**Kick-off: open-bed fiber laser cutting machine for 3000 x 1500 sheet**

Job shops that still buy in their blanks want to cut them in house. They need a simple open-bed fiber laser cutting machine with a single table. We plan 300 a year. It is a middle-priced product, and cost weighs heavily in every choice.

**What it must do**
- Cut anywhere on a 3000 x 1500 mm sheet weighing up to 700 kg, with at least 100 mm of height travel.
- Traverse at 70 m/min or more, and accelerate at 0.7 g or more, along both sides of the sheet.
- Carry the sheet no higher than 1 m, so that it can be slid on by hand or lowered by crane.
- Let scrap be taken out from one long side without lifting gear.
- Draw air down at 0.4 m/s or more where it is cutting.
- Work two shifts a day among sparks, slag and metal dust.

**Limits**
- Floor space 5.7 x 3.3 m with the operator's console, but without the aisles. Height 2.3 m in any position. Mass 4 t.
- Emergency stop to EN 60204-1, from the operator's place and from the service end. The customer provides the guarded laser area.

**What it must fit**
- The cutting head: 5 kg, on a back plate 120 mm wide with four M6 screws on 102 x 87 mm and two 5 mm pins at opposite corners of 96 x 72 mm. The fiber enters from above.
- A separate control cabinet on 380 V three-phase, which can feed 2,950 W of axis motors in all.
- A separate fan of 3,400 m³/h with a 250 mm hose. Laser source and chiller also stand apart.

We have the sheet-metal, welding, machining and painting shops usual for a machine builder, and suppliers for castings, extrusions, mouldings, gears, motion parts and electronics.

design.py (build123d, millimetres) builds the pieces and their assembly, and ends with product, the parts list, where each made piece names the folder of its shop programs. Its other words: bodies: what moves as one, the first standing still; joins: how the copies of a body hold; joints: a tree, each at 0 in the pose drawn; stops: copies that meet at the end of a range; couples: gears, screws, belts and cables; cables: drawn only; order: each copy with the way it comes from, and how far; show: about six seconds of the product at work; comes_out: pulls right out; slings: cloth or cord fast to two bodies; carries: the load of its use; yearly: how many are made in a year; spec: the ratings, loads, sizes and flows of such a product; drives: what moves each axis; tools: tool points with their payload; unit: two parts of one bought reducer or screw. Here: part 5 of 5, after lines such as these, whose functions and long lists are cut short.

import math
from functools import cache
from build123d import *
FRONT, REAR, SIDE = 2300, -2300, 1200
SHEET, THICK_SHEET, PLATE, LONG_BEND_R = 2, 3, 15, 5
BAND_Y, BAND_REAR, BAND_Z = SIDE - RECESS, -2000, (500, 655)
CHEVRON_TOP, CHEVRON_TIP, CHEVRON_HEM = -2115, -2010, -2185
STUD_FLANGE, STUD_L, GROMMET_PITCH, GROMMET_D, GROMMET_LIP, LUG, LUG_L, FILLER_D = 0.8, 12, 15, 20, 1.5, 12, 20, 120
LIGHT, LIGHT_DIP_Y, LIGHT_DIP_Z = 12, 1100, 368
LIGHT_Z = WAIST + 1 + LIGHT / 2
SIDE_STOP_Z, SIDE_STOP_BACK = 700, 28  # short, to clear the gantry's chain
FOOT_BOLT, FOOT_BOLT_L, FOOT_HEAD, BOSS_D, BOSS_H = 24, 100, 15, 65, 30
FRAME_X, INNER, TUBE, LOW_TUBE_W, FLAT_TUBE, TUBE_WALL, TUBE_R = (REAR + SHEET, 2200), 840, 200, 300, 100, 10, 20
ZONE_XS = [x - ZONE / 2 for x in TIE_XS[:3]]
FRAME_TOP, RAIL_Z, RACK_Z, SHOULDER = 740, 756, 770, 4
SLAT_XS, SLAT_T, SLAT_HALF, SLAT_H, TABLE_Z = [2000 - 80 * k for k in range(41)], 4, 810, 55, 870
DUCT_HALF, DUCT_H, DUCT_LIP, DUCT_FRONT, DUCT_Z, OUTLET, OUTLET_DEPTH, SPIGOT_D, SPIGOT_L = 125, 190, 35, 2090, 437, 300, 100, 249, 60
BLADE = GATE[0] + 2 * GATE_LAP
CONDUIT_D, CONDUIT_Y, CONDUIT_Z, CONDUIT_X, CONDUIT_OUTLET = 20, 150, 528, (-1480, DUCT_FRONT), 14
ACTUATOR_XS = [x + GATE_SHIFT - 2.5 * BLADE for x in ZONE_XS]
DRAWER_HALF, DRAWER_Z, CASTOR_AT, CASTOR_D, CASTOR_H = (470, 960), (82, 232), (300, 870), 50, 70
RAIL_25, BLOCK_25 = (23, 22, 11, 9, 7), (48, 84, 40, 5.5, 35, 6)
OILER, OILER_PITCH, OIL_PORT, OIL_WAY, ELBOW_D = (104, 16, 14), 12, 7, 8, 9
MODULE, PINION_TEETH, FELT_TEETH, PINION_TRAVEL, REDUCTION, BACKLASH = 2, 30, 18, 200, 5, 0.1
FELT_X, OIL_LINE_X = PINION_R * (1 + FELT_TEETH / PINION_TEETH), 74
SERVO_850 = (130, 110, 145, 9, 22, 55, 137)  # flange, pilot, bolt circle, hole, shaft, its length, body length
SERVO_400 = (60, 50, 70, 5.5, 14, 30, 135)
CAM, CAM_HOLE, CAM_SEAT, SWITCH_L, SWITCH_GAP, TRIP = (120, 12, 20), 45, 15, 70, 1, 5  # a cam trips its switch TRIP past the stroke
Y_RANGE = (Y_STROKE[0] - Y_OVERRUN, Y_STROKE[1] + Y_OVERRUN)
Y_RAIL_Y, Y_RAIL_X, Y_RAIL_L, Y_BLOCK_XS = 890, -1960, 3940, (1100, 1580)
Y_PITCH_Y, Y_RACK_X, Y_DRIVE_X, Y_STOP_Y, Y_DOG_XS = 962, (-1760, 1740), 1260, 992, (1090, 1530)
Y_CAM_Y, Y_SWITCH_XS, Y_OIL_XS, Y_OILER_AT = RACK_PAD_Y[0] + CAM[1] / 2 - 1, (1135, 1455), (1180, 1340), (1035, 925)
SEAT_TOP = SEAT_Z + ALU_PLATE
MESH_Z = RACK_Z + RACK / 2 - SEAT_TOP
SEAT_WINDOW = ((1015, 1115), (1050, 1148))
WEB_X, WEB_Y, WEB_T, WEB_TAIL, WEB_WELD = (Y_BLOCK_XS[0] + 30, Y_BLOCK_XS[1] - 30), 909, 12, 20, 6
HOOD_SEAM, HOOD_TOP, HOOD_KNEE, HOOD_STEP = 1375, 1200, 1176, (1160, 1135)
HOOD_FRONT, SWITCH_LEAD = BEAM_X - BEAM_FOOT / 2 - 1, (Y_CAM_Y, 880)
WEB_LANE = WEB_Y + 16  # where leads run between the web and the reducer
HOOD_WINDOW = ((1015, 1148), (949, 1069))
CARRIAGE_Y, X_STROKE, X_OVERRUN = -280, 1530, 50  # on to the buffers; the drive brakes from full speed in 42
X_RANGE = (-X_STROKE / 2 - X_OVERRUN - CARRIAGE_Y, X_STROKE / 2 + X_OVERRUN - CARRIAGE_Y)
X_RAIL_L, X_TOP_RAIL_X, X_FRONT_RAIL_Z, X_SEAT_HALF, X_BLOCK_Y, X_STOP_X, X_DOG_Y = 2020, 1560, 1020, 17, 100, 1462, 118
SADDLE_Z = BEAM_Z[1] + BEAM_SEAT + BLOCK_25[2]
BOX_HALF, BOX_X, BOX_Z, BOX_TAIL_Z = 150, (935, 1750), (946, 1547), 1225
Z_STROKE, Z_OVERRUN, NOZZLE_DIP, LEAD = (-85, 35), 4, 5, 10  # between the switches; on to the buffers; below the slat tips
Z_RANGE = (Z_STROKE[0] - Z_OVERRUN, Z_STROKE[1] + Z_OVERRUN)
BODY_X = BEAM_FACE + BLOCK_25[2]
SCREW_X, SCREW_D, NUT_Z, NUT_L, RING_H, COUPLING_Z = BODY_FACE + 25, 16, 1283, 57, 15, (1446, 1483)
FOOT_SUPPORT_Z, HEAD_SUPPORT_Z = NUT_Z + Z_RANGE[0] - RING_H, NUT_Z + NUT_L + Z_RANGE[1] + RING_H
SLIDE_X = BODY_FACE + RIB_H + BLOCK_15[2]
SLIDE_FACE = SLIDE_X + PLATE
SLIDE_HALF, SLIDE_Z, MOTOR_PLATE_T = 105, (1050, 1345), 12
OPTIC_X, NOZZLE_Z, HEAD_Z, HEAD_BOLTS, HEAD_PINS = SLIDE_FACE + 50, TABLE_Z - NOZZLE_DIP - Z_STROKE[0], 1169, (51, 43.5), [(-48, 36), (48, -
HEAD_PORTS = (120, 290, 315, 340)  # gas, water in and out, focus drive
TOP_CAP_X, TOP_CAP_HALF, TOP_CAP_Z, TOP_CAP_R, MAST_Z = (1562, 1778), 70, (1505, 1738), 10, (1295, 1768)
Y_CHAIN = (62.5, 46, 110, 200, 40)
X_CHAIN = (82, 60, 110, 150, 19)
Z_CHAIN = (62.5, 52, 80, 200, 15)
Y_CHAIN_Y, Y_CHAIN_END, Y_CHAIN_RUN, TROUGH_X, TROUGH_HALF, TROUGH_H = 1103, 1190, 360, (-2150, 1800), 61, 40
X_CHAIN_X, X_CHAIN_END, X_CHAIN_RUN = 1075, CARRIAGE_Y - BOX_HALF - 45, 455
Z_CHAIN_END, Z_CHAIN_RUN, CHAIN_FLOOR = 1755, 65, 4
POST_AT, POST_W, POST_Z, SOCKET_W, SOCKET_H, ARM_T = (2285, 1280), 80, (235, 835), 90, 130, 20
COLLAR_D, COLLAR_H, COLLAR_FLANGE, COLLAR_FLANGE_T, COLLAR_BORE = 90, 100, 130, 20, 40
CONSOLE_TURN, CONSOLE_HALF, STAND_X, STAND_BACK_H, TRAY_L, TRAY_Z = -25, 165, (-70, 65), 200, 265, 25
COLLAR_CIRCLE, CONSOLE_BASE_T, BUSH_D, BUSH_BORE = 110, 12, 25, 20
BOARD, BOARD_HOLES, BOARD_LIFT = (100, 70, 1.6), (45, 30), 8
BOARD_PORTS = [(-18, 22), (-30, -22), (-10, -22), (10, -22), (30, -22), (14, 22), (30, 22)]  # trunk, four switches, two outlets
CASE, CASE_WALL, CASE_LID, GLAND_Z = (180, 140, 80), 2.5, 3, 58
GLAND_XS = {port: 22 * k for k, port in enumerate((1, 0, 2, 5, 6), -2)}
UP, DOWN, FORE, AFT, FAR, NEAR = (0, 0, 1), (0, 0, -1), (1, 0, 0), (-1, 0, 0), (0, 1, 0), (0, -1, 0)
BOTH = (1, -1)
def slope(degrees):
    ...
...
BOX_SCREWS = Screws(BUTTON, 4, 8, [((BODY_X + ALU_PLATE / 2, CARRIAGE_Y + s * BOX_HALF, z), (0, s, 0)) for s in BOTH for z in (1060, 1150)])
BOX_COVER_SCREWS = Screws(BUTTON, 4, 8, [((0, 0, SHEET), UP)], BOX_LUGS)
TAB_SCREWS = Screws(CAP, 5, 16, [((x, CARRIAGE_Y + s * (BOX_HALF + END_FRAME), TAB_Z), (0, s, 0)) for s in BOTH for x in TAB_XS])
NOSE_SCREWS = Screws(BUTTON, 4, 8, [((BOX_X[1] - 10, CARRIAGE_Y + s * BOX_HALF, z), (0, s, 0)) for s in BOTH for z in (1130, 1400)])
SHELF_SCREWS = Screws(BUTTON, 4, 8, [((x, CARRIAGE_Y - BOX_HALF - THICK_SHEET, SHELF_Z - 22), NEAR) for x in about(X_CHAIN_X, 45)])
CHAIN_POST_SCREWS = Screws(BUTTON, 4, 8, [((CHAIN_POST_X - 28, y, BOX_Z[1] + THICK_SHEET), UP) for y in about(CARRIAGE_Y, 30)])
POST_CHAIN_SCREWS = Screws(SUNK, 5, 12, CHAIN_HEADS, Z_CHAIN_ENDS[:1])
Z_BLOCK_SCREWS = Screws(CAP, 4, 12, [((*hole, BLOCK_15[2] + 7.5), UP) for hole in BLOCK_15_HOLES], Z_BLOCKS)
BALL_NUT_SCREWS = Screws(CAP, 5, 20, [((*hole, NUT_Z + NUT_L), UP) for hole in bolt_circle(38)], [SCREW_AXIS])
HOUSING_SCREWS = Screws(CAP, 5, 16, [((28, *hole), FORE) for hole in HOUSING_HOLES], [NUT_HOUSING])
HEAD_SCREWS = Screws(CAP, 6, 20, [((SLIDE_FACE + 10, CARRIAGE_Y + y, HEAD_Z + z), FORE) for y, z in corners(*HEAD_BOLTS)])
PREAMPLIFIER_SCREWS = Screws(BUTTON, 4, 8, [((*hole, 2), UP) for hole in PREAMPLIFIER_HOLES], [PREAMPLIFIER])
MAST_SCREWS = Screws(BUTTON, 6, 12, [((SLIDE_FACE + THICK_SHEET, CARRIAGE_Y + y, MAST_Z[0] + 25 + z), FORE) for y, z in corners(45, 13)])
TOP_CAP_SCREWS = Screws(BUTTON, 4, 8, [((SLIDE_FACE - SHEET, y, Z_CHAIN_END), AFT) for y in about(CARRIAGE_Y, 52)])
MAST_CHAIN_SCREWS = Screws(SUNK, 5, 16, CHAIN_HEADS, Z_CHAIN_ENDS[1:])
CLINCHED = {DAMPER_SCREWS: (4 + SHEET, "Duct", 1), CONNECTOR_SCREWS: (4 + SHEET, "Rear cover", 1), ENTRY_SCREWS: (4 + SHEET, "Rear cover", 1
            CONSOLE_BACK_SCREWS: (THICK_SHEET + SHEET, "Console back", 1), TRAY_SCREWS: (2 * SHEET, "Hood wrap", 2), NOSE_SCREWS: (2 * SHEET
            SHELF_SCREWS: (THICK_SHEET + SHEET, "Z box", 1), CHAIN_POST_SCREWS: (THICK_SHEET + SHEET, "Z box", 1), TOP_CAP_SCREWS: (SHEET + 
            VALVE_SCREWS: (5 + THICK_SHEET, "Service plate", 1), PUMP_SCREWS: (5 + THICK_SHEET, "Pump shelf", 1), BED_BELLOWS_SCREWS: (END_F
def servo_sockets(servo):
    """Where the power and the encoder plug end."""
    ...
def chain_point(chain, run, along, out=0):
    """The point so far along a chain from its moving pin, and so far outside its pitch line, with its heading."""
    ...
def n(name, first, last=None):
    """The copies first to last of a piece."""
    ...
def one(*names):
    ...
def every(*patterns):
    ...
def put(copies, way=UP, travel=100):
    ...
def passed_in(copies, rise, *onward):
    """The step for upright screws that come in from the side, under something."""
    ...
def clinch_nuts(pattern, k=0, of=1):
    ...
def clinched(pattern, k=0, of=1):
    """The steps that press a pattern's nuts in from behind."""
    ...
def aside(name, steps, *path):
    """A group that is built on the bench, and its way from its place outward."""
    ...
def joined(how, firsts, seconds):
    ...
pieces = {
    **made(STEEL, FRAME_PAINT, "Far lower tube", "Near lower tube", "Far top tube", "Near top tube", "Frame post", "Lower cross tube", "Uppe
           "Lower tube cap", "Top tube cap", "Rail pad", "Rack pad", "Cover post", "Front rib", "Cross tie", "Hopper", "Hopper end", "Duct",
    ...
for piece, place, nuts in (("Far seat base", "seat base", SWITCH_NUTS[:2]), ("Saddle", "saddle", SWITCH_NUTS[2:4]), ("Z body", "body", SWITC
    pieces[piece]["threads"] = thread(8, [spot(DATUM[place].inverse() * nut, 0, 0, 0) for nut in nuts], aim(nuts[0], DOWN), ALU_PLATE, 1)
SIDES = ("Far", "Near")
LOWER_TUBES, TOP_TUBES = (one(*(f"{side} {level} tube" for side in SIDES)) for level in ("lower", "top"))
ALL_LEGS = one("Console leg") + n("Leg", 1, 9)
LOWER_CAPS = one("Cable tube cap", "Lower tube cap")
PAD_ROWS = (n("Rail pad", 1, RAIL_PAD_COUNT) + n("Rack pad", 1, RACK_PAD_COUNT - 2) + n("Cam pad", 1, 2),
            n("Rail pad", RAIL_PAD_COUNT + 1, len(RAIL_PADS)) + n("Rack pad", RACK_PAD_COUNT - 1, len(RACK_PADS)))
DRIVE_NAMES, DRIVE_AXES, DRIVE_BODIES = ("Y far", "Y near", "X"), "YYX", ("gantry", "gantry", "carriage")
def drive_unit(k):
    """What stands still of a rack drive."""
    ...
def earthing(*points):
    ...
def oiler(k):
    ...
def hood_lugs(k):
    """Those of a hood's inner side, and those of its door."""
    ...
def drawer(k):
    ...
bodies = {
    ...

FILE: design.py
    "gantry": [*n("Guide block 25", 1, 4), *one("Far seat base", "Near seat base"), *n("Seat upright", 1, 4), *n("Seat web", 1, 2), *n("Seat top", 1, 2), *n("Beam dowel", 1, 2), *n("X rail", 1, 2), *n("Rack", 7, 8),
               *n("Stop block", 5, 10), *n("Buffer", 5, 6), *drive_unit(0), *drive_unit(1), *n("Limit switch", 1, 2), *n("Switch nut", 1, 2), *n("Switch cam", 3, 4), *n("Rack pin", 9, 10), *oiler(0), *oiler(1),
               *n("Hood side", 1, 2), *n("Hood sill", 1, 2), *n("Hood inner side", 1, 2), *n("Hood front", 1, 2), *n("Hood wrap", 1, 2), "Y chain end-2",
               *one("Beam", "Far end cap", "Near end cap", "Chain tray", "X chain end", "X cable chain", "Far beam bellows", "Near beam bellows"),
               *every(Y_BLOCK_SCREWS, Y_DOG_SCREWS, BEAM_SCREWS, X_RAIL_SCREWS, X_RACK_SCREWS, X_STOP_SCREWS, X_CAM_SCREWS, HOOD_SCREWS, END_CAP_SCREWS, TRAY_SCREWS, BEAM_END_SCREWS, SEAT_BELLOWS_SCREWS),
               *Y_CHAIN_SCREWS.share(1, 2), *X_CHAIN_SCREWS.share(0, 2), *n("Chain nut", 1, 2), *earthing(2, 3),
               *clinch_nuts(TRAY_SCREWS), *n("Cover lug", 1, 18), *HOOD_COVER_SCREWS.copies, *n("Grommet", 2, 3), *n("Tray grommet", 1, 2)],
    "carriage": [*n("Guide block 25", 5, 8), *n("Gusset", 1, 2), *n("Body dowel", 1, 2), *oiler(2), *n("Z rail", 1, 2), *n("Buffer ring", 1, 2), *n("Stop block", 11, 12), *drive_unit(2),
                 *n("Limit switch", 3, 5), "Lower limit switch-1", *n("Switch nut", 3, 6), "Junction board-2", *n("Board spacer", 5, 8), "X chain end-2",
                 *one("Saddle", "Z body", "Fixed bearing unit", "Floating bearing unit", "Z motor plate", "Z servo motor", "Z box", "Z box side", "Z nose", "Z nose lid", "Window tape", "Z window", "Chain shelf", "Chain post", "Z chain end", "Z cable chain"),
                 *every(X_BLOCK_SCREWS, X_DOG_SCREWS, GUSSET_FOOT_SCREWS, GUSSET_BACK_SCREWS, BODY_SCREWS, Z_RAIL_SCREWS, SUPPORT_SCREWS, MOTOR_PLATE_SCREWS, Z_SERVO_SCREWS, BOX_SCREWS, TAB_SCREWS,
                        NOSE_SCREWS, SHELF_SCREWS, CHAIN_POST_SCREWS, POST_CHAIN_SCREWS), *BOARD_SCREWS.share(1, 2), *X_CHAIN_SCREWS.share(1, 2), *n("Chain nut", 3, 6), *earthing(4, 5),
                 *clinch_nuts(NOSE_SCREWS), *clinch_nuts(SHELF_SCREWS), *clinch_nuts(CHAIN_POST_SCREWS), *n("Cover lug", 19, 22), *BOX_COVER_SCREWS.copies, "Box grommet-1"],
    "slide": [*n("Guide block 15", 1, 4), *n("Chain nut", 7, 8), *clinch_nuts(TOP_CAP_SCREWS), "Z chain end-2", *one("Head dowel", "Diamond pin", "Ball nut", "Nut housing", "Z slide", "Cutting head", "Preamplifier", "Mast", "Top cap", "Top cap back"),
              *every(Z_BLOCK_SCREWS, BALL_NUT_SCREWS, HOUSING_SCREWS, HEAD_SCREWS, PREAMPLIFIER_SCREWS, MAST_SCREWS, TOP_CAP_SCREWS, MAST_CHAIN_SCREWS), *oiler(3), *n("Oil elbow", 1, 4), *earthing(6)],
    **{f"{name} pinion": [f"Pinion-{k + 1}", f"Reducer output-{k + 1}", f"Pinion washer-{k + 1}", *PINION_SCREWS.share(k, 3)] for k, name in enumerate(DRIVE_NAMES)},
    **{f"{name} rotor": [f"Servo rotor-{k + 1}", f"Reducer input-{k + 1}", *HUB_SCREWS.share(k, 3)] for k, name in enumerate(DRIVE_NAMES)},
    **{f"{name} felt gear": [f"Felt gear-{k + 1}"] for k, name in enumerate(DRIVE_NAMES)},
    "Z screw": one("Ball screw", "Fixed bearing inner rings", "Bearing lock nut", "Floating bearing inner ring", "Circlip", "Coupling", "Z servo rotor") + COUPLING_SCREWS.copies,
    **{f"damper {k}": n("Damper blade", k) for k in range(1, 7)},
    **{f"drawer {k + 1}": [f"Scrap drawer-{k + 1}", *sum(drawer(k), []), *CASTOR_SCREWS.share(k, 3)] for k in range(3)},
}
bodies["drawer 1"] += n("Handle arm", 1, 2) + n("Handle bar", 1, 2)  # one handle serves all three drawers

joins = [
    # The bed is MAG welded, stress-relieved, and then milled, drilled and painted
    *joined("weld", n("Lower cross tube", 1, 5), LOWER_TUBES),
    *joined("weld", n("Upper cross tube", 1, 3) + n("Cross tie", 1, 4), TOP_TUBES),
    *joined("weld", n("Front rib", 1, 6), one("Lower cross tube", "Upper cross tube")),
    *[[f"Bulkhead-{k}", other, "weld"] for k in range(1, 5) for other in (f"Lower cross tube-{k}", f"Cross tie-{k}", *n("Conduit", 1, 2))],
    *[[f"Foot boss-{k}", leg, "weld"] for k, leg in enumerate(ALL_LEGS, 1)],
    *joined("weld", n("Drawer stop", 1, 3), LOWER_TUBES[:1]),
    *[join for k in range(2) for join in [
        *joined("weld", ALL_LEGS[5 * k:5 * k + 5] + n("Cover post", 9 * k + 1, 9 * k + 9) + n("Rear cover post", k + 1) + [LOWER_CAPS[k]], [LOWER_TUBES[k]]),
        *joined("weld", n("Frame post", 5 * k + 1, 5 * k + 5), [LOWER_TUBES[k], TOP_TUBES[k]]),
        *joined("weld", PAD_ROWS[k] + n("Top tube cap", k + 1), [TOP_TUBES[k]]),
        *joined("weld", n("Seat upright", 2 * k + 1, 2 * k + 2) + n("Seat web", k + 1), one(f"{SIDES[k]} seat base") + n("Seat top", k + 1)),  # TIG, then faced, drilled, tapped and reamed top and bottom
        *joined("weld", hood_lugs(k)[0], n("Hood inner side", k + 1)),
        *joined("weld", hood_lugs(k)[1], n("Hood side", k + 1)),
        *joined("weld", n("Hood front", k + 1), n("Hood wrap", k + 1)),
        *joined("weld", n("Hood sill", k + 1), n("Hood wrap", k + 1) + n("Hood front", k + 1))]],  # TIG, ground flush
    *[[*one(a, b), "weld"] for a, b in (("Duct", "Duct floor"), ("Outlet plate", "Duct"), ("Outlet plate", "Duct floor"), ("Outlet box", "Outlet plate"), ("Exhaust spigot", "Outlet box"),
                                        ("Front deck", "Front brow"), ("Console base", "Console stand"), ("Z nose lid", "Z nose"), ("Top cap back", "Top cap"),
                                        ("Console arm", "Console flange"), ("Console socket", "Console arm"), ("Console post", "Console arm"), ("Console collar", "Console post"),
                                        ("Keyboard tray", "Console stand"), ("Screen housing", "Console stand"))],
    *joined("weld", n("Cover lug", 19, 22), one("Z box")),
    *[[f"Hopper end-{k}", f"Hopper-{k}", "weld"] for k in range(1, 7)],
    *[join for k in range(3) for join in joined("weld", n("Ridge gable", 2 * k + 1, 2 * k + 2), n("Ridge guard", k + 1)) + joined("weld", sum(drawer(k)[:3], []), n("Scrap drawer", k + 1))],
    *joined("weld", n("Handle arm", 1, 2), n("Handle bar", 1, 2)),
    *joined("rests", one("Handle bar"), n("Drawer hook", 1, 2)),
    *joined("rests", n("Ridge gable", 1, 6), one("Duct")),
    *joined("weld", n("Weld stud", 1, 7), one("Front skirt")),  # capacitor discharge
    *joined("weld", n("Weld stud", 8, 14), one("Front brow")),
    *joined("rests", n("Slat carrier", 1, 4), n("Cross tie", 1, 4)),
    *joined("rests", n("Slat", 1, len(SLAT_XS)), ["Slat carrier-1", "Slat carrier-4"]),  # and on the two between
    *[[f"Levelling bolt-{k}", f"Foot pad-{k}", "rests"] for k in range(1, 11)],
    ["Filler lid-1", "Rear deck-1", "rests"],
    ["Hand remote-1", "Front deck-1", "rests"],
    ["Keyboard-1", "Keyboard tray-1", "rests"],
    *joined("glue", one("LED light strip"), n("Side band", 1, 2) + one("Front skirt", "Front panel")),
    *joined("glue", one("Window tape"), one("Z nose", "Z window")),
    ["Buffer ring-1", "Floating bearing unit-1", "glue"],
    ["Buffer ring-2", "Fixed bearing unit-1", "glue"],
    *[[f"Beam dowel-{k}", f"Seat top-{k}", "press"] for k in (1, 2)],
    *[[f"Rack pin-{k}", rack, "press"] for k, rack in enumerate(n("Short rack", 1, 2) + n("Rack", 1, 8), 1)],
    *joined("press", n("Body dowel", 1, 2), one("Saddle")),
    *[[f"Cable bush-{k}", wall, "press"] for k, wall in enumerate(one("Console arm", "Cable tube cap", "Far lower tube"), 1)],
    *[[f"Conduit {end}-{k}", f"Conduit-{k}", "press"] for end in ("bush", "cap") for k in (1, 2)],
    *joined("press", one("Head dowel", "Diamond pin"), one("Z slide")),
    *[[nut, sheet, "press"] for pattern, (_, name, count) in CLINCHED.items() for k, sheet in enumerate(n(name, 1, count)) for nut in clinch_nuts(pattern, k, count)],  # the sheet flows into a knurl and undercut
    *[[*pair, "snap"] for pair in (("Grommet-1", "Rear cover-1"), ("Grommet-2", "Hood front-1"), ("Grommet-3", "Hood front-2"), ("Box grommet-1", "Z box-1"))],
    *[[f"Tray grommet-{k}", f"Hood wrap-{k}", "snap"] for k in (1, 2)],  # through the tray, with its lip under the hood's roof
    ["Floating bearing inner ring-1", "Ball screw-1", "press"],
    ["Circlip-1", "Ball screw-1", "snap"],
    *[[f"Reducer input-{k}", f"Servo rotor-{k}", "clamp"] for k in (1, 2, 3)],
    *joined("clamp", one("Coupling"), one("Ball screw", "Z servo rotor")),
]

def earth_steps(*points):
    return [put(copy, aim(EARTHS[k - 1], UP), 20) for k in points for copy in earthing(k)]


def oiler_steps(k):
    return [put(f"Oil distributor-{k + 1}", aim(OILERS[k], UP), 30), *OILER_SCREWS.driven(k, 4)]


def seat_steps(k):
    return aside(f"{SIDES[k]} end seat", [
        put(f"{SIDES[k]} seat base-1"), put(f"Seat web-{k + 1}"), put(n("Seat upright", 2 * k + 1, 2 * k + 2)), put(f"Seat top-{k + 1}"), put(f"Beam dowel-{k + 1}", UP, 40), *oiler_steps(k),
        put(n("Stop block", 2 * k + 5, 2 * k + 6), DOWN), *Y_DOG_SCREWS.driven(k, 2)], (0, 0, 200)) + Y_BLOCK_SCREWS.driven(k, 2)


def drive_steps(k):
    """Built on the bench, lowered in beside the rack, and pushed into mesh."""
    these = lambda *names: [f"{name}-{k + 1}" for name in names]
    return aside(f"{DRIVE_NAMES[k]} drive", [
        put(these("Drive plate")), put(these("Reducer", "Reducer output", "Reducer input")), *REDUCER_SCREWS.driven(k, 3),
        put(these("Pinion"), DOWN), put(these("Pinion washer"), DOWN), *PINION_SCREWS.driven(k, 3), put(these("Felt axle", "Felt gear"), DOWN),
        put(these("Servo motor", "Servo rotor")), *SERVO_SCREWS.driven(k, 3), *HUB_SCREWS.driven(k, 3, 80)], aim(DRIVES[k], (0, 6, 0)), (0, 0, 500)) + [
        put(n("Drive washer", 4 * k + 1, 4 * k + 4), UP, 10), *DRIVE_SCREWS.driven(k, 3), put(these("Jack block")), *JACK_BLOCK_SCREWS.driven(k, 3), *JACK_SCREWS.driven(k, 3)]


def hood_steps(k):
    inside, outside = (0, -BOTH[k], 0), (0, BOTH[k], 0)
    return aside(f"{SIDES[k]} hood", [
        put(f"Hood wrap-{k + 1}"), *clinched(TRAY_SCREWS, k, 2), put(f"Hood sill-{k + 1}", outside), put(f"Hood front-{k + 1}", FORE), put(f"Grommet-{k + 2}", FORE, 10),
        *aside(f"{SIDES[k]} inner side", [put(f"Hood inner side-{k + 1}"), put(hood_lugs(k)[0], outside)], (0, -100 * BOTH[k], 0)), *HOOD_COVER_SCREWS.driven(2 * k, 4)], (0, 0, 500)) + [
        *HOOD_SCREWS.driven(k, 2), *aside(f"{SIDES[k]} door", [put(f"Hood side-{k + 1}"), put(hood_lugs(k)[1], inside)], (0, 100 * BOTH[k], 0)), *HOOD_COVER_SCREWS.driven(2 * k + 1, 4)]


def drawer_steps(k):
    bars, ribs, hooks, forks, wheels = drawer(k)
    return aside(f"drawer {k + 1}", [put(f"Scrap drawer-{k + 1}"), put(bars + ribs, DOWN), put(hooks, NEAR), *(put([*castor], DOWN, 30) for castor in zip(forks, wheels)), *CASTOR_SCREWS.driven(k, 3)], (0, -2 * SIDE, 0))


def upper_panel_steps(k):
    inside, outside = (0, -BOTH[k], 0), (0, BOTH[k], 0)
    return aside(f"{SIDES[k]} upper panel", [put(f"{SIDES[k]} upper panel-1"), put(n("Side stop button", 3 * k + 1, 3 * k + 3), outside), put(n("Button nut", 3 * k + 4, 3 * k + 6), inside)], (0, 100 * BOTH[k], 0))


def chain_unit(axis):
    return [f"{axis} cable chain-1", *n(f"{axis} chain end", 1, 2)]


FACING_OPERATOR, OUT_OF_SCREEN, BEHIND_BROW = aim(CONSOLE, FORE), aim(SCREEN, FORE), aim(BROW_FACE, AFT)
order = [
    # Bed
    put(LOWER_TUBES[0]), put(n("Lower cross tube", 1, 5), NEAR), put(LOWER_TUBES[1], NEAR), put(ALL_LEGS, DOWN), put(n("Foot boss", 1, 10) + n("Drawer stop", 1, 3), DOWN), put(n("Frame post", 1, 10)), put(TOP_TUBES),
    put(n("Bulkhead", 1, 4), UP, 500), put(n("Conduit", 1, 2), FORE, 3700), put(n("Cross tie", 1, 4), UP, 300), put(n("Upper cross tube", 1, 3), UP, 300), *map(put, PAD_ROWS),
    put(n("Cover post", 1, 9) + n("Rear cover post", 1), FAR), put(n("Cover post", 10, 18) + n("Rear cover post", 2), NEAR), put(n("Front rib", 1, 6) + LOWER_CAPS + n("Top tube cap", 1, 2), FORE),
    *[step for k in range(1, 11) for step in aside(f"foot {k}", [put(f"Levelling bolt-{k}"), put(f"Foot lock nut-{k}")], (0, 0, -FOOT_BOLT_L))],
    put(n("Foot pad", 1, 10), DOWN),
    put(n("Y rail", 1, 2)), *Y_RAIL_SCREWS.driven(), put(n("Rack", 1, 6)[0::2]), put(n("Rack", 1, 6)[1::2]), put(n("Short rack", 1, 2)), *Y_RACK_SCREWS.driven(),
    put(n("Rack pin", 1, 8), UP, 40), put(n("Switch cam", 1, 2)), *Y_CAM_SCREWS.driven(), put("Cable bush-2", FORE, 30), put("Cable bush-3", UP, 30),
    put(n("Conduit bush", 1, 2), AFT, 15), put(n("Conduit cap", 1, 2), FORE, 15),
    put(n("Guide block 25", 1, 4)[0::2], FORE, 1300), put(n("Guide block 25", 1, 4)[1::2], FORE, 800),
    put(n("Stop block", 1, 4)), *Y_STOP_SCREWS.driven(), put(n("Buffer", 1, 4)[0::2], FORE, 30), put(n("Buffer", 1, 4)[1::2], AFT, 30),
    *aside("duct", [put("Duct-1"), *clinched(DAMPER_SCREWS), put("Duct floor-1", DOWN), put("Outlet plate-1", AFT), put("Outlet box-1", AFT), put("Exhaust spigot-1", AFT)], (REAR - FRONT, 0, 0)),
    *[passed_in([screw], 40, (past_tube, s * 100, 0), (0, 0, 500)) for k, past_tube in enumerate((0, 0, -200, 200)) for screw, s in zip(DUCT_SCREWS.share(k, 4), BOTH)],
    *[{"put": n("Damper", k) + n("Damper blade", k), "path": [aim(damper, (0, 0, 50)), (0, 0, 600)]} for k, damper in enumerate(DAMPERS, 1)], *DAMPER_SCREWS.driven(),
    *[step for k, zone in enumerate(ZONES, 1) for step in aside(f"hopper {k}", [put(f"Hopper-{k}"), put(f"Hopper end-{k}", aim(zone, NEAR))], (0, 0, 700))], *HOPPER_SCREWS.driven(),
    *[step for k in range(3) for step in aside(f"ridge {k + 1}", [put(f"Ridge guard-{k + 1}"), put(n("Ridge gable", 2 * k + 1, 2 * k + 2), DOWN, 200)], (0, 0, 400))],
    put(n("Shield spacer", 1, 12), UP, 200), put(n("Heat shield", 1, 6), UP, 300), *SHIELD_SCREWS.driven(),
    *aside("pump", [put("Pump shelf-1"), *clinched(PUMP_SCREWS), put("Oil pump-1"), *PUMP_SCREWS.driven()], (0, 0, 300)), *PUMP_SHELF_SCREWS.driven(),
    *aside("service plate", [put("Service plate-1"), *clinched(VALVE_SCREWS), put(one("Gas valves", "Board case")), *VALVE_SCREWS.driven(),
                             put(n("Board spacer", 1, 4)), put("Junction board-1"), *BOARD_SCREWS.driven(0, 2), put("Case lid-1"), *CASE_SCREWS.driven()], (0, 0, 5), (-1100, 0, 0)), *SERVICE_SCREWS.driven(),
    *earth_steps(1, 7, 8, 11), put("Chain trough-1", UP, 600), *TROUGH_SCREWS.driven(), put(chain_unit("Y"), UP, 600), *Y_CHAIN_SCREWS.driven(0, 2),
    # Gantry
    *seat_steps(0), *seat_steps(1), *Y_CHAIN_SCREWS.driven(1, 2), put(n("Limit switch", 1, 2), UP, 40), put(n("Switch nut", 1, 2), UP, 55),
    *drive_steps(0), *drive_steps(1), *earth_steps(2, 3),
    *aside("beam", [put("Beam-1"), put("X rail-1"), put("X rail-2", FORE), *X_RAIL_SCREWS.driven(), put("Rack-7"), put("Rack-8"), *X_RACK_SCREWS.driven(), put(n("Rack pin", 9, 10), UP, 40),
                    put(n("Guide block 25", 5, 8)[0::2], NEAR, 900), put(n("Guide block 25", 5, 8)[1::2], NEAR, 700), put(n("Switch cam", 3, 4)), *X_CAM_SCREWS.driven(),
                    put(n("Stop block", 9, 10)), *X_STOP_SCREWS.driven(), put("Buffer-5", FAR, 30), put("Buffer-6", NEAR, 30)], (0, 0, 300)),
    *BEAM_SCREWS.driven(),
    # Carriage and slide
    *aside("saddle", [put("Saddle-1"), put(n("Body dowel", 1, 2), FORE), put(n("Gusset", 1, 2)), *GUSSET_FOOT_SCREWS.driven(), put(n("Stop block", 11, 12), DOWN), *X_DOG_SCREWS.driven()], (0, 0, 200)),
    *X_BLOCK_SCREWS.driven(0, 2), put(n("Limit switch", 3, 4)), put(n("Switch nut", 3, 4)), *earth_steps(4, 5),
    *aside("Z body", [put("Z body-1"), put(n("Z rail", 1, 2), FORE), *Z_RAIL_SCREWS.driven(), put(n("Guide block 15", 1, 2), UP, 350), put(n("Guide block 15", 3, 4), UP, 150),
                      put(["Limit switch-5", "Lower limit switch-1"], AFT), put(n("Switch nut", 5, 6), AFT), put(n("Board spacer", 5, 8), AFT), put("Junction board-2", AFT), *BOARD_SCREWS.driven(1, 2),
                      *oiler_steps(2)], (200, 0, 0)),
    *X_BLOCK_SCREWS.driven(1, 2), *BODY_SCREWS.driven(), *GUSSET_BACK_SCREWS.driven(), *drive_steps(2),
    *aside("ball screw", [put(one("Ball screw", "Ball nut")), put("Nut housing-1", DOWN, 200), *BALL_NUT_SCREWS.driven(),
                          *aside("upper bearing", [put(one("Fixed bearing unit", "Fixed bearing inner rings")), put("Buffer ring-2", DOWN)], (0, 0, 100)), put("Bearing lock nut-1"),
                          *aside("lower bearing", [put(one("Floating bearing unit", "Floating bearing inner ring")), put("Buffer ring-1")], (0, 0, -50)), put("Circlip-1", DOWN, 30), put("Coupling-1")], (100, 0, 0)),
    *SUPPORT_SCREWS.driven(), put("Z motor plate-1"), *MOTOR_PLATE_SCREWS.driven(), put(one("Z servo motor", "Z servo rotor")), *Z_SERVO_SCREWS.driven(), *COUPLING_SCREWS.driven(clear_by=30),
    put("Z slide-1", FORE), *Z_BLOCK_SCREWS.driven(), *HOUSING_SCREWS.driven(), *aside("mast", [put("Mast-1"), *clinched(TOP_CAP_SCREWS)], (100, 0, 0)), *MAST_SCREWS.driven(),
    *oiler_steps(3), put(n("Oil elbow", 1, 4), FORE, 20), *earth_steps(6), put(one("Head dowel", "Diamond pin"), FORE), put("Cutting head-1", FORE), *HEAD_SCREWS.driven(), put("Preamplifier-1", FAR), *PREAMPLIFIER_SCREWS.driven(),
    # Housings, chains and bellows
    *hood_steps(0), *hood_steps(1), put("Chain tray-1"), *TRAY_SCREWS.driven(), put(n("Tray grommet", 1, 2), UP, 10),
    *aside("Z box", [put("Z box-1"), *clinched(SHELF_SCREWS), *clinched(CHAIN_POST_SCREWS), put(n("Cover lug", 19, 22), FAR), put("Box grommet-1", NEAR, 10)], (0, 0, 900)),
    put("Z box side-1", FAR), *BOX_COVER_SCREWS.driven(), *BOX_SCREWS.driven(),
    put("Chain shelf-1", NEAR), *SHELF_SCREWS.driven(), put("Chain post-1"), *CHAIN_POST_SCREWS.driven(),
    *aside("top cap", [put("Top cap-1"), put("Top cap back-1", AFT, 200)], (0, 0, 300)), *TOP_CAP_SCREWS.driven(),
    put(chain_unit("Z")), *POST_CHAIN_SCREWS.driven(), *MAST_CHAIN_SCREWS.driven(), put(n("Chain nut", 5, 8), AFT, 20),
    {"put": chain_unit("X"), "path": [(0, 0, 4), (0, -900, 0)]}, passed_in(X_CHAIN_SCREWS.share(0, 2), 40, (0, 300, 0), (0, 0, 100)), *X_CHAIN_SCREWS.driven(1, 2), put(n("Chain nut", 1, 4), DOWN, 20),
    *aside("nose", [put("Z nose-1"), *clinched(NOSE_SCREWS), put("Z nose lid-1"), put("Window tape-1", FORE), put("Z window-1", FORE)], (200, 0, 0)), *NOSE_SCREWS.driven(),
    put(one("Far beam bellows", "Near beam bellows"), UP, 300), *TAB_SCREWS.driven(), *BEAM_END_SCREWS.driven(),
    *[step for k in range(4) for step in aside(f"bellows plate {k + 1}", [put(f"Bellows plate-{k + 1}"), *clinched(BED_BELLOWS_SCREWS, k, 4)], (0, 0, 100))],
    *BELLOWS_PLATE_SCREWS.driven(), put(n("Rear bellows", 1, 2) + n("Front bellows", 1, 2), UP, 60), *BED_BELLOWS_SCREWS.driven(), *SEAT_BELLOWS_SCREWS.driven(),
    put("Far end cap-1", FAR), put("Near end cap-1", NEAR), *END_CAP_SCREWS.driven(),
    # Table and covers
    {"put": n("Slat carrier", 1, 4), "path": [(0, 0, 60), (-3800, 0, 0)]}, *earth_steps(9, 10), {"put": n("Slat", 1, len(SLAT_XS)), "path": [(0, 0, 40), (-3500, 0, 0)]},
    put("Rear deck-1"), *REAR_DECK_SCREWS.driven(), put("Filler lid-1"),
    *aside("rear cover", [put("Rear cover-1"), *clinched(CONNECTOR_SCREWS), *clinched(ENTRY_SCREWS), put("Emergency stop button-2", AFT), put("Button nut-3", FORE), put("Grommet-1", FAR, 10),
                          *earth_steps(12), put("Earth nut-1", AFT, 20),
                          put(one("Power connector", "Signal connector") + n("Cable entry", 1, 2), AFT), *CONNECTOR_SCREWS.driven(), *ENTRY_SCREWS.driven()], (-400, 0, 0)),
    *REAR_COVER_SCREWS.driven(), put("Side band-1", FAR), put("Side band-2", NEAR), *BAND_SCREWS.driven(),
    *upper_panel_steps(0), *upper_panel_steps(1), put("Far lower panel-1", FAR), put("Near lower panel-1", NEAR), *UPPER_PANEL_SCREWS.driven(), *LOWER_PANEL_SCREWS.driven(),
    *aside("skirt", [put("Front skirt-1"), put(n("Weld stud", 1, 7), AFT), put("Front panel-1", AFT, 200), put(n("Stud nut", 1, 7), AFT)], (200, 0, 0)), *SKIRT_SCREWS.driven(),
    *aside("brow", [put("Front brow-1"), put("Front deck-1", AFT, 200), put(n("Weld stud", 8, 14), BEHIND_BROW), put("Front fascia-1", BEHIND_BROW, 200), put(n("Stud nut", 8, 14), BEHIND_BROW),
                    put(n("Ball transfer unit", 1, 4)), *BALL_SCREWS.driven()], (200, 0, 0)), *FRONT_DECK_SCREWS.driven(),
    put("LED light strip-1", FORE, FRONT - REAR),
    # Console and drawers
    *aside("console post", [put("Console arm-1"), put("Console flange-1", AFT), put("Console post-1"), put("Console socket-1", UP, 700), put("Console collar-1"),
                            put(one("Cable bush", "Cable clip"), DOWN, 30), *CLIP_SCREWS.driven()], (0, 300, 0)), *FLANGE_SCREWS.driven(),
    *aside("console", [put("Console stand-1"), put("Console base-1", UP, 300), put("Keyboard tray-1", FACING_OPERATOR), put("Screen housing-1", OUT_OF_SCREEN),
                       put(one("Emergency stop button", "Start button"), FACING_OPERATOR), put(n("Button nut", 1, 2), aim(CONSOLE, AFT), 200),
                       put("Touch screen-1", OUT_OF_SCREEN), *SCREEN_SCREWS.driven(),
                       *aside("console back", [put("Console back-1"), *clinched(CONSOLE_BACK_SCREWS)], aim(CONSOLE, (-150, 0, 0))), *CONSOLE_BACK_SCREWS.driven()], (0, 0, 100)), *COLLAR_SCREWS.driven(clear_by=130),
    put(one("Keyboard", "Hand remote"), UP, 50), *drawer_steps(0), *drawer_steps(1), *drawer_steps(2),
    *aside("handle", [put("Handle arm-1"), put(n("Handle bar", 1, 2), FORE), put("Handle arm-2", FORE)], (0, 0, 50), (0, -300, 0)),
]


def laid(body, d, points, radius=0):
    """A cable's way along straight runs, with its corners rounded."""
    points = [Vector(point) for point in points]
    ways = [(b - a).normalized() for a, b in zip(points, points[1:])]
    through = [(points[0], ways[0])]
    for corner, before, after in zip(points[1:], ways, ways[1:]):
        back = (radius or 3.3 * d) * slope(before.get_angle(after) / 2) + 1
        through += [(corner - before * back, before), (corner + after * back, after)]
    return [[body, tuple(point), tuple(way)] for point, way in through + [(points[-1], ways[-1])]]


CHAIN_RUNS = {"Y": (Y_CHAIN_AT, Y_CHAIN, Y_CHAIN_RUN, "bed", "gantry"), "X": (X_CHAIN_AT, X_CHAIN, X_CHAIN_RUN, "gantry", "carriage"), "Z": (Z_CHAIN_AT, Z_CHAIN, Z_CHAIN_RUN, "carriage", "slide")}


def cable(d, colour, body, *way, radius=0):
    """The way is made of points, and of (axis, lane, layer) where the cable runs through that axis's chain onto the next body."""
    through, points = [], []
    for step in way:
        if step[0] not in CHAIN_RUNS:
            points.append(step)
            continue
        (place, chain, run, fixed, body), (lane, layer) = CHAIN_RUNS[step[0]], step[1:]
        stations = [chain_point(chain, run, along, layer) for along in [chain[0] * (chain[4] - 1), *(run + chain[3] * math.pi * k / 4 for k in range(4, -1, -1)), 0]]
        stations = [[body, spot(place, point.X, lane, point.Z), aim(place, -heading)] for point, heading in stations]
        through += laid(fixed, d, points + [stations[0][1]], radius) + stations[1:-1]
        points = [stations[-1][1]]
    return {"d": d, "finish": f"{colour} plastic", "through": through + laid(body, d, points, radius)}


def socket(k, seat):
    """Leaves the power (0) or the signal connector (1)."""
    return [spot(CONNECTORS[k], seat, 0, z) for z in (-12, -130)]


def to_gantry(lane, layer, joins_at=-1950):
    """Along the trough, through the Y chain, and up through the far seat."""
    y, x = Y_CHAIN_Y + lane, sum(SEAT_WINDOW[0]) / 2 + layer
    return [(joins_at, y, TROUGH_LINE - layer), ("Y", lane, layer), (x, y, Y_CHAIN_AT.position.Z + layer), (x, y, SEAT_TOP + 70)]


def to_tray(x, layer):
    y = HOOD_WINDOW[1][1] - 25 + layer
    return [(x, y, HOOD_STEP[1] - 90), (x, y, TRAY_LINE + layer)]


def to_carriage(lane, layer):
    """Up into the tray, through the X chain, and into the Z box."""
    return [*to_tray(X_CHAIN_X + lane, -layer), ("X", lane, layer), (X_CHAIN_X + lane, CARRIAGE_Y - lane, X_CHAIN_AT.position.Z + layer)]


def to_slide(lane, layer=0):
    """Up through the lid, over the Z chain, and down inside the cap."""
    x, y = Z_CHAIN_AT.position.X, CARRIAGE_Y - lane
    return [(x - 2 * Z_CHAIN[3] - layer, y, BOX_Z[1] - 80), ("Z", lane, layer), (x + layer, y, Z_CHAIN_END - 70)]


def to_servo(place, servo, k, lead=50):
    x, y, z = servo_sockets(servo)[k]
    return [spot(place, x + lead, y, z), spot(place, x, y, z)]


def to_head(k):
    """Down the near side of the head to one of its ports."""
    x, out = 10, -85 - 8 * (3 - k)
    return [spot(HEAD, *point) for point in ((0, -20 - 8 * (3 - k), 540), (x, out, 440), (x, out, HEAD_PORTS[k]), (x, -56, HEAD_PORTS[k]))]


def to_port(board, k, lead=60):
    """Onto a plug of a junction board."""
    return [spot(BOARDS[board], *BOARD_PORTS[k], z) for z in (lead, BOARD[2] + 10)]


def into_case(k):
    """Through its gland onto a plug of the bed's board."""
    return [spot(BOARD_CASE, GLAND_XS[k], CASE[1] / 2 + y, GLAND_Z) for y in (60, -8)] + to_port(0, k, GLAND_Z - CASE_WALL - BOARD_LIFT)


def past_x_servo(side, out, z):
    return [(x, CARRIAGE_Y + side * (SERVO_850[0] / 2 + out), z) for x in (1300, 1530)]


def to_earth(k):
    return [spot(EARTHS[k], x, 0, 4.2) for x in (50, 21)]


def from_distributor(m, port, rise=0, lead=16):
    """Out of a port, counted from the middle one, and away from the plate."""
    return [spot(OILERS[m], port * OILER_PITCH, OILER[1] + y, OIL_PORT + z) for y, z in [(0, 0), (lead, 0)] + [(lead, rise)] * bool(rise)]


def to_nipple(guide, way):
    """Down through a plate at (x, y), and into the nearer end of a size 25 block."""
    end = min((spot(guide, s * BLOCK_25[1] / 2, 0, BLOCK_25[2] - OIL_PORT) for s in BOTH), key=lambda point: math.dist(point[:2], way))
    return [(*way, end[2]), end]


def to_elbow(k, port, lane, bow):
    """Flat on the slide's face; a line to the near block bows past the far block's elbow."""
    start, (x, y, z) = from_distributor(3, port, lead=16 + 5 * lane), spot(ELBOWS[k], 0, 0, OIL_PORT)
    return [*start, (x, start[1][1], z + bow), (x, y + ELBOW_D / 2, z)]


def to_ball_nut():
    """Across the slide's face, round its near edge, and into the nut's flange."""
    start, behind, edge, flange = from_distributor(3, -1, lead=26), SLIDE_X - OIL_PORT, CARRIAGE_Y - SLIDE_HALF - 15, NUT_Z + NUT_L - 5
    x, y, z = *start[1][:2], MAST_Z[0] - 10
    return [*start, (x, y, z), (x, edge, z), (behind, edge, flange), (behind, CARRIAGE_Y - 20.5, flange)]


def to_damper(side, k):
    """Across the service bay, along the conduit, and down onto the actuator."""
    x, y, z = ACTUATOR_XS[k] + 4.5, side * CONDUIT_Y, CONDUIT_Z + 5.5 - 5 * k
    return [(-2020, CONNECTORS[1].position.Y, 515), (-2020, 700, 515), (-2020, 300, z + 40), (-2020, y, z + 40), (-1700, y, z), (x, y, z), (x, y, DUCT_Z + 16)]


def to_felt(k):
    """Down through the drive plate to the port in the felt gear's axle."""
    return [spot(DRIVES[k], x, 0, z) for x, z in ((OIL_LINE_X, 76), (OIL_LINE_X, -4), (FELT_X + 8.6, -4))]


def from_switch(k):
    return [spot(SWITCHES[k], 0, 0, SWITCH_L + z) for z in (0, 25)]


def from_console(shift, seat):
    """Down the post, through the clamp under the arm, along the inside of the far lower tube, and up to the signal connector."""
    (x, y, arm), (_, run, mid), (out, _, _) = (bush.position for bush in BUSHES)
    way = [(x, y, POST_Z[1] + COLLAR_H + BUTTON_Z), (x, y, arm - 36), *(spot(CABLE_CLIP, BUSH_BORE + 2, s * 25, BUSH_BORE / 2 + 1.5) for s in (-1, 1)),
           (FRAME_X[1] + 35, run, arm - 10), (FRAME_X[1] + 35, run, mid), (out, run, mid), (out, run, 500), (out, CONNECTORS[1].position.Y, 500)]
    return [tuple(v + shift for v in point) for point in way] + socket(1, seat)[::-1]


def from_side_stop(k, way):
    """Out of the button's flank, and into the gap between the cover posts and the upper panel."""
    return [spot(SIDE_STOPS[k], way * x, 0, z) for x, z in ((11, -20), (30, -20), (60, -5.5))]


def across_bay(shift=0):
    """From the rear stop's corner to the signal connector."""
    way = (-1100, 700), (-1100, 515), (-700, 515), (-300, 560), (300, 560), (700, 515), (CONNECTORS[1].position.Y, 515)
    return [(-2060 + shift, y, z + shift) for y, z in way] + socket(1, 47)[::-1]


TROUGH_LINE, TRAY_LINE = Y_CHAIN_AT.position.Z - 2 * Y_CHAIN[3], X_CHAIN_AT.position.Z - 2 * X_CHAIN[3]
TRAY_LANE, LAYER = HOOD_WINDOW[0][1] - 8, 7
# Lanes across the chains: motor power on one side, signals on the other, hoses between them. Two lanes in the Y chain, then one in the X chain.
POWER_LANES, SIGNAL_LANES, FIBER_X = (-39, -28, -30), (39, 31, 39), X_CHAIN_X - 41

# The control cabinet with the main switch, breakers and drives, the laser source, the chiller and the fan stand apart, and are left out
# Supply rails, all from the cabinet; they arrive on the two connectors in the rear cover.
#   Motor power, from four servo drives on 380 V three-phase: Y far, Y near and X 3.5 A (peak 8.5 A) on 4 x 1.5 mm2; Z 1.6 A (peak 4.9 A) on 4 x 0.75 mm2.
#   24 V, 0.3 A, from the Z drive's brake output: the Z brake, on a pair in the Z power cable.
#   5 V, 0.2 A each, from the drives: the four encoders, on a shielded cable each.
#   24 V, 8 A, from the cabinet's supply: junction board 1 (3.3 A: light strip, oil pump, two Y switches), junction board 2 (0.1 A: X and Z switches), screen (1 A), head (1 A), gas valves and dampers (2 A).
# The six switches reach the motion card's limit inputs through the boards' trunk cables; gas valves and dampers hang on its relay and 0-10 V outputs, the preamplifier on the height controller.
# The eight stop buttons lie in series in both channels of the safety relay (EN 60204-1, stop category 1). It blocks the laser, shuts the gas and has the drives brake at peak torque at once;
# 0.3 s later it takes their torque off and drops the Z brake. Without power the drives short their motors' windings. A limit switch brakes its axis in the same way.
cables = [
    cable(5, "green", "bed", spot(CONNECTORS[0], 0, 0, -12), spot(CONNECTORS[0], 0, 0, -80), *to_earth(0)),  # protective earth of the bed, 6 mm2
    cable(5, "green", "bed", *socket(0, 10), *to_gantry(8, -LAYER), spot(EARTHS[1], 110, 0, 70), *to_earth(1)),  # of the gantry
    cable(5, "green", "gantry", *to_earth(2)[::-1], spot(EARTHS[2], 70, 30, 85), *to_carriage(-21, 0), *past_x_servo(1, 32, 1350), spot(EARTHS[3], 50, 0, 60), *to_earth(3)),  # of the carriage
    cable(5, "green", "carriage", *to_earth(4)[::-1], spot(EARTHS[4], 50, 0, 50), *past_x_servo(-1, 42, 1335)[::-1], *to_slide(27, LAYER),
          (SLIDE_FACE + 42, CARRIAGE_Y - 40, 1490), spot(EARTHS[5], 110, 0, 42), *to_earth(5)),  # of the slide, and so of the head
    *[cable(5, "green", "bed", *to_earth(k)[::-1], *to_earth(k + 2)) for k in (6, 7)],  # of the table, behind the last slat: the height sensor's return
    cable(5, "green", "bed", *to_earth(10)[::-1], spot(EARTHS[11], 80, 0, 73), *to_earth(11)),  # of the rear cover, which carries the power connector
    *[lead for k, (d, colour, lanes) in enumerate(((10, "orange", POWER_LANES), (7, "black", SIGNAL_LANES))) for lead in (  # power, then encoder
        cable(d, colour, "bed", *socket(k, -45), *to_gantry(lanes[0], LAYER), *to_servo(SERVOS[0], SERVO_850, k)),  # Y far
        cable(d, colour, "bed", *socket(k, -34), *to_gantry(lanes[0], -LAYER), *to_tray(TRAY_LANE, 14 * k), (TRAY_LANE, SERVOS[1].position.Y - 14 * k, TRAY_LINE + 14 * k), *to_servo(SERVOS[1], SERVO_850, k, 42 - 12 * k)),  # Y near
        cable(d, colour, "bed", *socket(k, -23), *to_gantry(lanes[1], LAYER), *to_carriage(lanes[2], -LAYER), *to_servo(SERVOS[2], SERVO_850, k, 100)),  # X
        cable(7, colour, "bed", *socket(k, -12), *to_gantry(lanes[1], -LAYER), *to_carriage(lanes[2], LAYER), *past_x_servo(BOTH[k], 20, 1385),
              (BODY_X - 36 - 10 * k, CARRIAGE_Y, 1385), *to_servo(Z_SERVO, SERVO_400, k, 27 + 10 * k)))],  # Z

    cable(7, "grey", "bed", *socket(1, -3), *to_gantry(22, LAYER), *to_carriage(28, -LAYER), *past_x_servo(-1, 32, 1350), *to_port(1, 0)),  # trunk of the carriage's board
    cable(7, "grey", "bed", *socket(1, 5), (-1800, CONNECTORS[1].position.Y, 470), *into_case(0)),  # trunk of the bed's board
    *[cable(4, "black", "bed", *into_case(k + 1)[::-1], (-1650 + 10 * k, Y_CHAIN_Y + 14, 420), *to_gantry(14, BOTH[k] * LAYER, -1400), *extra, *from_switch(k)[::-1])
      for k, extra in enumerate(([], [*((x, WEB_LANE, SWITCH_LEAD[1]) for x in about(Y_DRIVE_X, 45)), (HOOD_FRONT - 20, *SWITCH_LEAD)]))],  # Y switches
    *[cable(4, "black", "carriage", *from_switch(k), (1540, SWITCHES[k].position.Y, 1269), *to_port(1, k - 1, 70)) for k in (2, 3)],  # X switches
    *[cable(4, "black", "carriage", *from_switch(k), spot(SWITCHES[k], -20, 0, SWITCH_L + 55), *to_port(1, k - 1, 56)) for k in (4, 5)],  # Z switches
    cable(7, "yellow", "bed", spot(ENTRIES[0], 0, 0, 14), *to_gantry(0, 0)[:2], (FIBER_X, Y_CHAIN_Y, Y_CHAIN_AT.position.Z), (FIBER_X, Y_CHAIN_Y, TRAY_LINE), ("X", FIBER_X - X_CHAIN_X, 0),
          *((x, CARRIAGE_Y, X_CHAIN_AT.position.Z) for x in (FIBER_X, to_slide(0)[0][0])), *to_slide(0)[1:], spot(HEAD, 0, 0, 600), spot(HEAD, 0, 0, 530), radius=X_CHAIN[3]),  # fiber, nowhere tighter than in the X chain
    *[cable(6, "blue", "bed", *(spot(ENTRIES[0], -GROMMET_PITCH * (k + 1), 0, z) for z in (14, -100)), *to_gantry(-9, BOTH[k] * LAYER), *to_carriage(-4, BOTH[k] * LAYER), *to_slide(16 - 8 * k), *to_head(k + 1)) for k in (0, 1)],  # water
    cable(8, "white", "bed", spot(GAS_VALVES, 90, 0, 30), spot(GAS_VALVES, 140, 0, 30), (-1810, 950, 420), (-1810, Y_CHAIN_Y - 18, 420), *to_gantry(-18, -LAYER, -1500), *to_carriage(-13, 0), *to_slide(25), *to_head(0)),  # cutting gas
    *[cable(10, "white", "bed", spot(ENTRIES[1], y, 0, 14), spot(GAS_VALVES, -90, y, 29)) for y in about(0, GROMMET_PITCH)],  # oxygen and nitrogen
    cable(6, "black", "bed", *socket(1, 13), *to_gantry(22, -LAYER), *to_carriage(8, 0), *to_slide(-9), *to_head(3)),  # focus drive
    cable(5, "black", "bed", *socket(1, 20), *to_gantry(8, LAYER), *to_carriage(17, 0), *to_slide(-20), spot(HEAD, 10, 52, 540), spot(PREAMPLIFIER, 28, 0, 12)),  # height signal
    cable(3, "white", "slide", spot(PREAMPLIFIER, -28, 0, 18), spot(PREAMPLIFIER, -60, 0, 18), spot(HEAD, 0, 60, 75), spot(HEAD, 0, 36, 75)),  # coaxial lead to the sensor cone
    # Oil: the main line runs from the pump to all four distributors, which meter it to twelve guide blocks, three felt gears and the ball nut
    cable(4, "white", "bed", spot(OIL_PUMP, 72, 0, 135), spot(OIL_PUMP, 72, 0, 170), *((OIL_PUMP.position.X, y, z) for y, z in ((INNER - 20, 770), (INNER - 20, 430), (Y_CHAIN_Y - 18, 430))),
          *to_gantry(-18, LAYER, -1300), *from_distributor(0, 0, 75)[::-1]),
    cable(4, "white", "gantry", *from_distributor(0, -1, 110), *to_tray(TRAY_LANE, -14), (TRAY_LANE, -970, TRAY_LINE - 14), (TRAY_LANE, -970, 950), *from_distributor(1, 0, 75)[::-1]),
    cable(4, "white", "gantry", *from_distributor(0, -2, 110), *to_carriage(28, LAYER), *past_x_servo(-1, 25, 1300), (1570, CARRIAGE_Y - OILER_PITCH, 1240), *from_distributor(2, -1, 49)[::-1]),
    cable(4, "white", "carriage", *from_distributor(2, 1, 49), (1570, CARRIAGE_Y + OILER_PITCH, 1240), *past_x_servo(1, 25, 1300)[::-1], *to_slide(-27, LAYER),
          (SLIDE_FACE + 42, CARRIAGE_Y + 40, 1490), spot(OILERS[3], -200, 10, 42), spot(OILERS[3], -130, OILER[1] + 31, OIL_PORT), *from_distributor(3, 0, lead=31)[::-1]),
    *[cable(4, "white", "gantry", *from_distributor(m, s * (3 - k), 32 + 12 * k), (x, s * Y_RAIL_Y, SEAT_TOP + 39 + 12 * k), *to_nipple(Y_BLOCKS[2 * m + k], (x, s * Y_RAIL_Y)))
      for m, s in enumerate(BOTH) for k, x in enumerate(Y_OIL_XS)],
    *[cable(4, "white", "gantry", *(start := from_distributor(m, s, 69)), *((x, s * WEB_LANE, start[-1][2]) for x in (WEB_X[0], to_felt(m)[0][0])), *to_felt(m)) for m, s in enumerate(BOTH)],
    *[cable(4, "white", "carriage", *from_distributor(2, port, BODY_X - OIL_PORT - way[0]), *to_nipple(guide, way)) for port, guide, way in zip((3, -3, 2, -2), X_BLOCKS, X_OIL_WAYS)],
    cable(4, "white", "carriage", *from_distributor(2, 0, 34), (1585, CARRIAGE_Y, 1250), (1535, *to_felt(2)[0][1:]), *to_felt(2)),
    *[cable(4, "white", "slide", *to_elbow(k, *line)) for k, line in enumerate(((3, 0, 0), (2, 1, -25), (-3, 0, 0), (-2, 1, 25)))],
    cable(4, "white", "slide", *to_ball_nut()),
    cable(5, "grey", "bed", *into_case(5)[::-1], spot(BOARD_CASE, GLAND_XS[5], CASE[1] / 2 + 60, 300), spot(OIL_PUMP, 0, 110, 68), spot(OIL_PUMP, 0, 65, 68)),  # pump
    cable(5, "grey", "bed", *into_case(6)[::-1], (-2040, 1060, 441), (-2040, 1130, LIGHT_Z), (-2045, BAND_Y + LIGHT / 2, LIGHT_Z), (CHEVRON_TIP, BAND_Y + LIGHT / 2, LIGHT_Z)),  # light
    cable(6, "grey", "bed", *socket(1, 27), (-1990, CONNECTORS[1].position.Y, 515), spot(GAS_VALVES, -10, 0, 170), spot(GAS_VALVES, -10, 0, 100)),  # gas valves
    *[cable(5, "grey", "bed", *socket(1, 33), *to_damper(s, k)) for s in BOTH for k in range(3)],  # dampers
    cable(7, "black", "bed", spot(SCREEN, SHEET, 0, 80), spot(SCREEN, -26, 0, 80), *from_console(0, 40)),  # screen
    *[cable(5, "grey", "bed", spot(CONSOLE, STAND_X[1] - 40, y, BUTTON_Z), spot(CONSOLE, -5, y, BUTTON_Z), *from_console(4.5 * s, 47)) for y, s in zip(BUTTON_YS, BOTH)],  # stop and start
    cable(5, "grey", "bed", spot(REAR_BUTTON, 0, 0, -40), *across_bay()),  # rear stop
    *[cable(5, "grey", "bed", *from_side_stop(k, -1), *from_side_stop(k + 1, 1)[::-1]) for k in (0, 1, 3, 4)],  # from side stop to side stop
    cable(5, "grey", "bed", *from_side_stop(2, -1), spot(SIDE_STOPS[2], -830, 0, -5.5), *((x, CONNECTORS[1].position.Y, SIDE_STOP_Z) for x in (-1700, -2066)), *across_bay(-6)[-3:]),  # far side stops
    cable(5, "grey", "bed", *from_side_stop(5, -1), spot(SIDE_STOPS[5], -830, 0, -5.5), (-1700, -1100, SIDE_STOP_Z), *across_bay(6)),  # near side stops
]

MESH_RATIO = 360 / PINION_TRAVEL
product = {
    "name": "Open-bed fiber laser cutting machine 3015 (Cartesian gantry robot)",
    "yearly": 300,
    "pieces": pieces,
    "bodies": bodies,
    "joins": joins,
    "joints": [
        {"name": "Y", "type": "slide", "on": "bed", "moves": "gantry", "at": (sum(Y_BLOCK_XS) / 2, 0, RAIL_Z), "axis": FORE, "range": Y_RANGE},
        {"name": "X", "type": "slide", "on": "gantry", "moves": "carriage", "at": (X_TOP_RAIL_X, CARRIAGE_Y, SADDLE_Z), "axis": FAR, "range": X_RANGE},
        {"name": "Z", "type": "slide", "on": "carriage", "moves": "slide", "at": (SCREW_X, CARRIAGE_Y, NUT_Z), "axis": UP, "range": Z_RANGE},
        *[{"name": f"{name} {part}", "type": "hinge", "on": body, "moves": f"{name} {part}", "at": spot(drive, x, 0, z), "axis": UP}
          for name, body, drive in zip(DRIVE_NAMES, DRIVE_BODIES, DRIVES) for part, x, z in (("pinion", 0, 20), ("rotor", 0, 150), ("felt gear", FELT_X, MESH_Z))],
        {"name": "Z screw", "type": "hinge", "on": "carriage", "moves": "Z screw", "at": (SCREW_X, CARRIAGE_Y, HEAD_SUPPORT_Z), "axis": UP},
        *[{"name": f"damper {k}", "type": "slide", "on": "bed", "moves": f"damper {k}", "at": spot(damper, BLADE, 0, 11), "axis": aim(damper, AFT), "range": (0, BLADE)} for k, damper in enumerate(DAMPERS, 1)],
        *[{"name": f"drawer {k + 1}", "type": "slide", "on": "bed", "moves": f"drawer {k + 1}", "at": (x, 0, DRAWER_Z[0]), "axis": NEAR, "range": (0, 2 * SIDE), "comes_out": True} for k, x in enumerate(ZONE_XS)],
    ],
    "stops": [
        *[{"joint": "Y", "at": end, "between": [f"Stop block-{k + 5}", f"Buffer-{k + 1}"]} for k, end in enumerate(Y_RANGE)],
        *[{"joint": "X", "at": end, "between": [f"Stop block-{k + 11}", f"Buffer-{k + 5}"]} for k, end in enumerate(X_RANGE)],
        *[{"joint": "Z", "at": end, "between": ["Ball nut-1", f"Buffer ring-{k + 1}"]} for k, end in enumerate(Z_RANGE)],
        *[{"joint": f"damper {k}", "at": end, "between": [f"Damper blade-{k}", f"Damper-{k}"]} for k in range(1, 7) for end in (0, BLADE)],
        *[{"joint": f"drawer {k}", "at": 0, "between": [f"Scrap drawer-{k}", f"Drawer stop-{k}"]} for k in (1, 2, 3)],
    ],
    "couples": [
        *[couple for k, (name, axis, way, rack) in enumerate(zip(DRIVE_NAMES, DRIVE_AXES, (-1, 1, 1), ("Short rack-1", "Rack-4", "Rack-8")), 1) for couple in (
            {"follows": f"{name} pinion", "drive": axis, "ratio": way * MESH_RATIO, "between": [f"Pinion-{k}", rack], "unit": True},
            {"follows": f"{name} rotor", "drive": f"{name} pinion", "ratio": REDUCTION, "between": [f"Reducer input-{k}", f"Reducer output-{k}"], "unit": True},
            {"follows": f"{name} felt gear", "drive": f"{name} pinion", "ratio": -PINION_TEETH / FELT_TEETH, "between": [f"Felt gear-{k}", f"Pinion-{k}"]})],
        {"follows": "Z screw", "drive": "Z", "ratio": -360 / LEAD, "between": one("Ball screw", "Ball nut"), "unit": True},
    ],
    # Rack drive: 5.4 N m (peak 14) x 5 x 0.95 / 31.8 mm = 800 N (2100); Y has two. Screw: 1.27 N m (3.8) x 2 pi x 0.9 / 10 mm = 720 N (2150).
    "drives": [
        *[{"joint": "Y", "by": [f"Servo motor-{k}", f"Servo rotor-{k}"], "rated": 800, "peak": 2100, "speed": 1333} for k in (1, 2)],
        {"joint": "X", "by": ["Servo motor-3", "Servo rotor-3"], "rated": 800, "peak": 2100, "speed": 1333},
        {"joint": "Z", "by": one("Z servo motor", "Z servo rotor"), "rated": 720, "peak": 2150, "speed": 500, "brake": True},
    ],
    "tools": [{"on": "Cutting head-1", "at": tuple(HEAD.position), "payload_kg": 0}],  # the head is the slide's whole load
    "slings": [*[[copy, "bed", "gantry"] for copy in n("Rear bellows", 1, 2) + n("Front bellows", 1, 2) + one("Y cable chain")],
               *[[copy, "gantry", "carriage"] for copy in one("Far beam bellows", "Near beam bellows", "X cable chain")], ["Z cable chain-1", "carriage", "slide"]],
    "cables": cables,
    "order": order,
    "show": [{"move": {"Y": -300, "X": -200}, "seconds": 0.7}, {"move": {"Z": TABLE_Z + 4 - NOZZLE_Z}, "seconds": 0.4}, {"light": True, "seconds": 0.2},
             {"move": {"X": 800}, "seconds": 1}, {"move": {"Y": -1800}, "seconds": 1.3}, {"move": {"X": -200}, "seconds": 1}, {"move": {"Y": -300}, "seconds": 1.3},
             {"move": {"Z": 0}, "seconds": 0.4}, {"move": {"Y": 0, "X": 0}, "seconds": 0.6}],
    "carries": [{"on": n("Slat", 2, 39), "newtons": 6870}],  # a sheet of 700 kg
    "spec": {"grams": 3620000, "volts": 380, "watts": 2950},
}
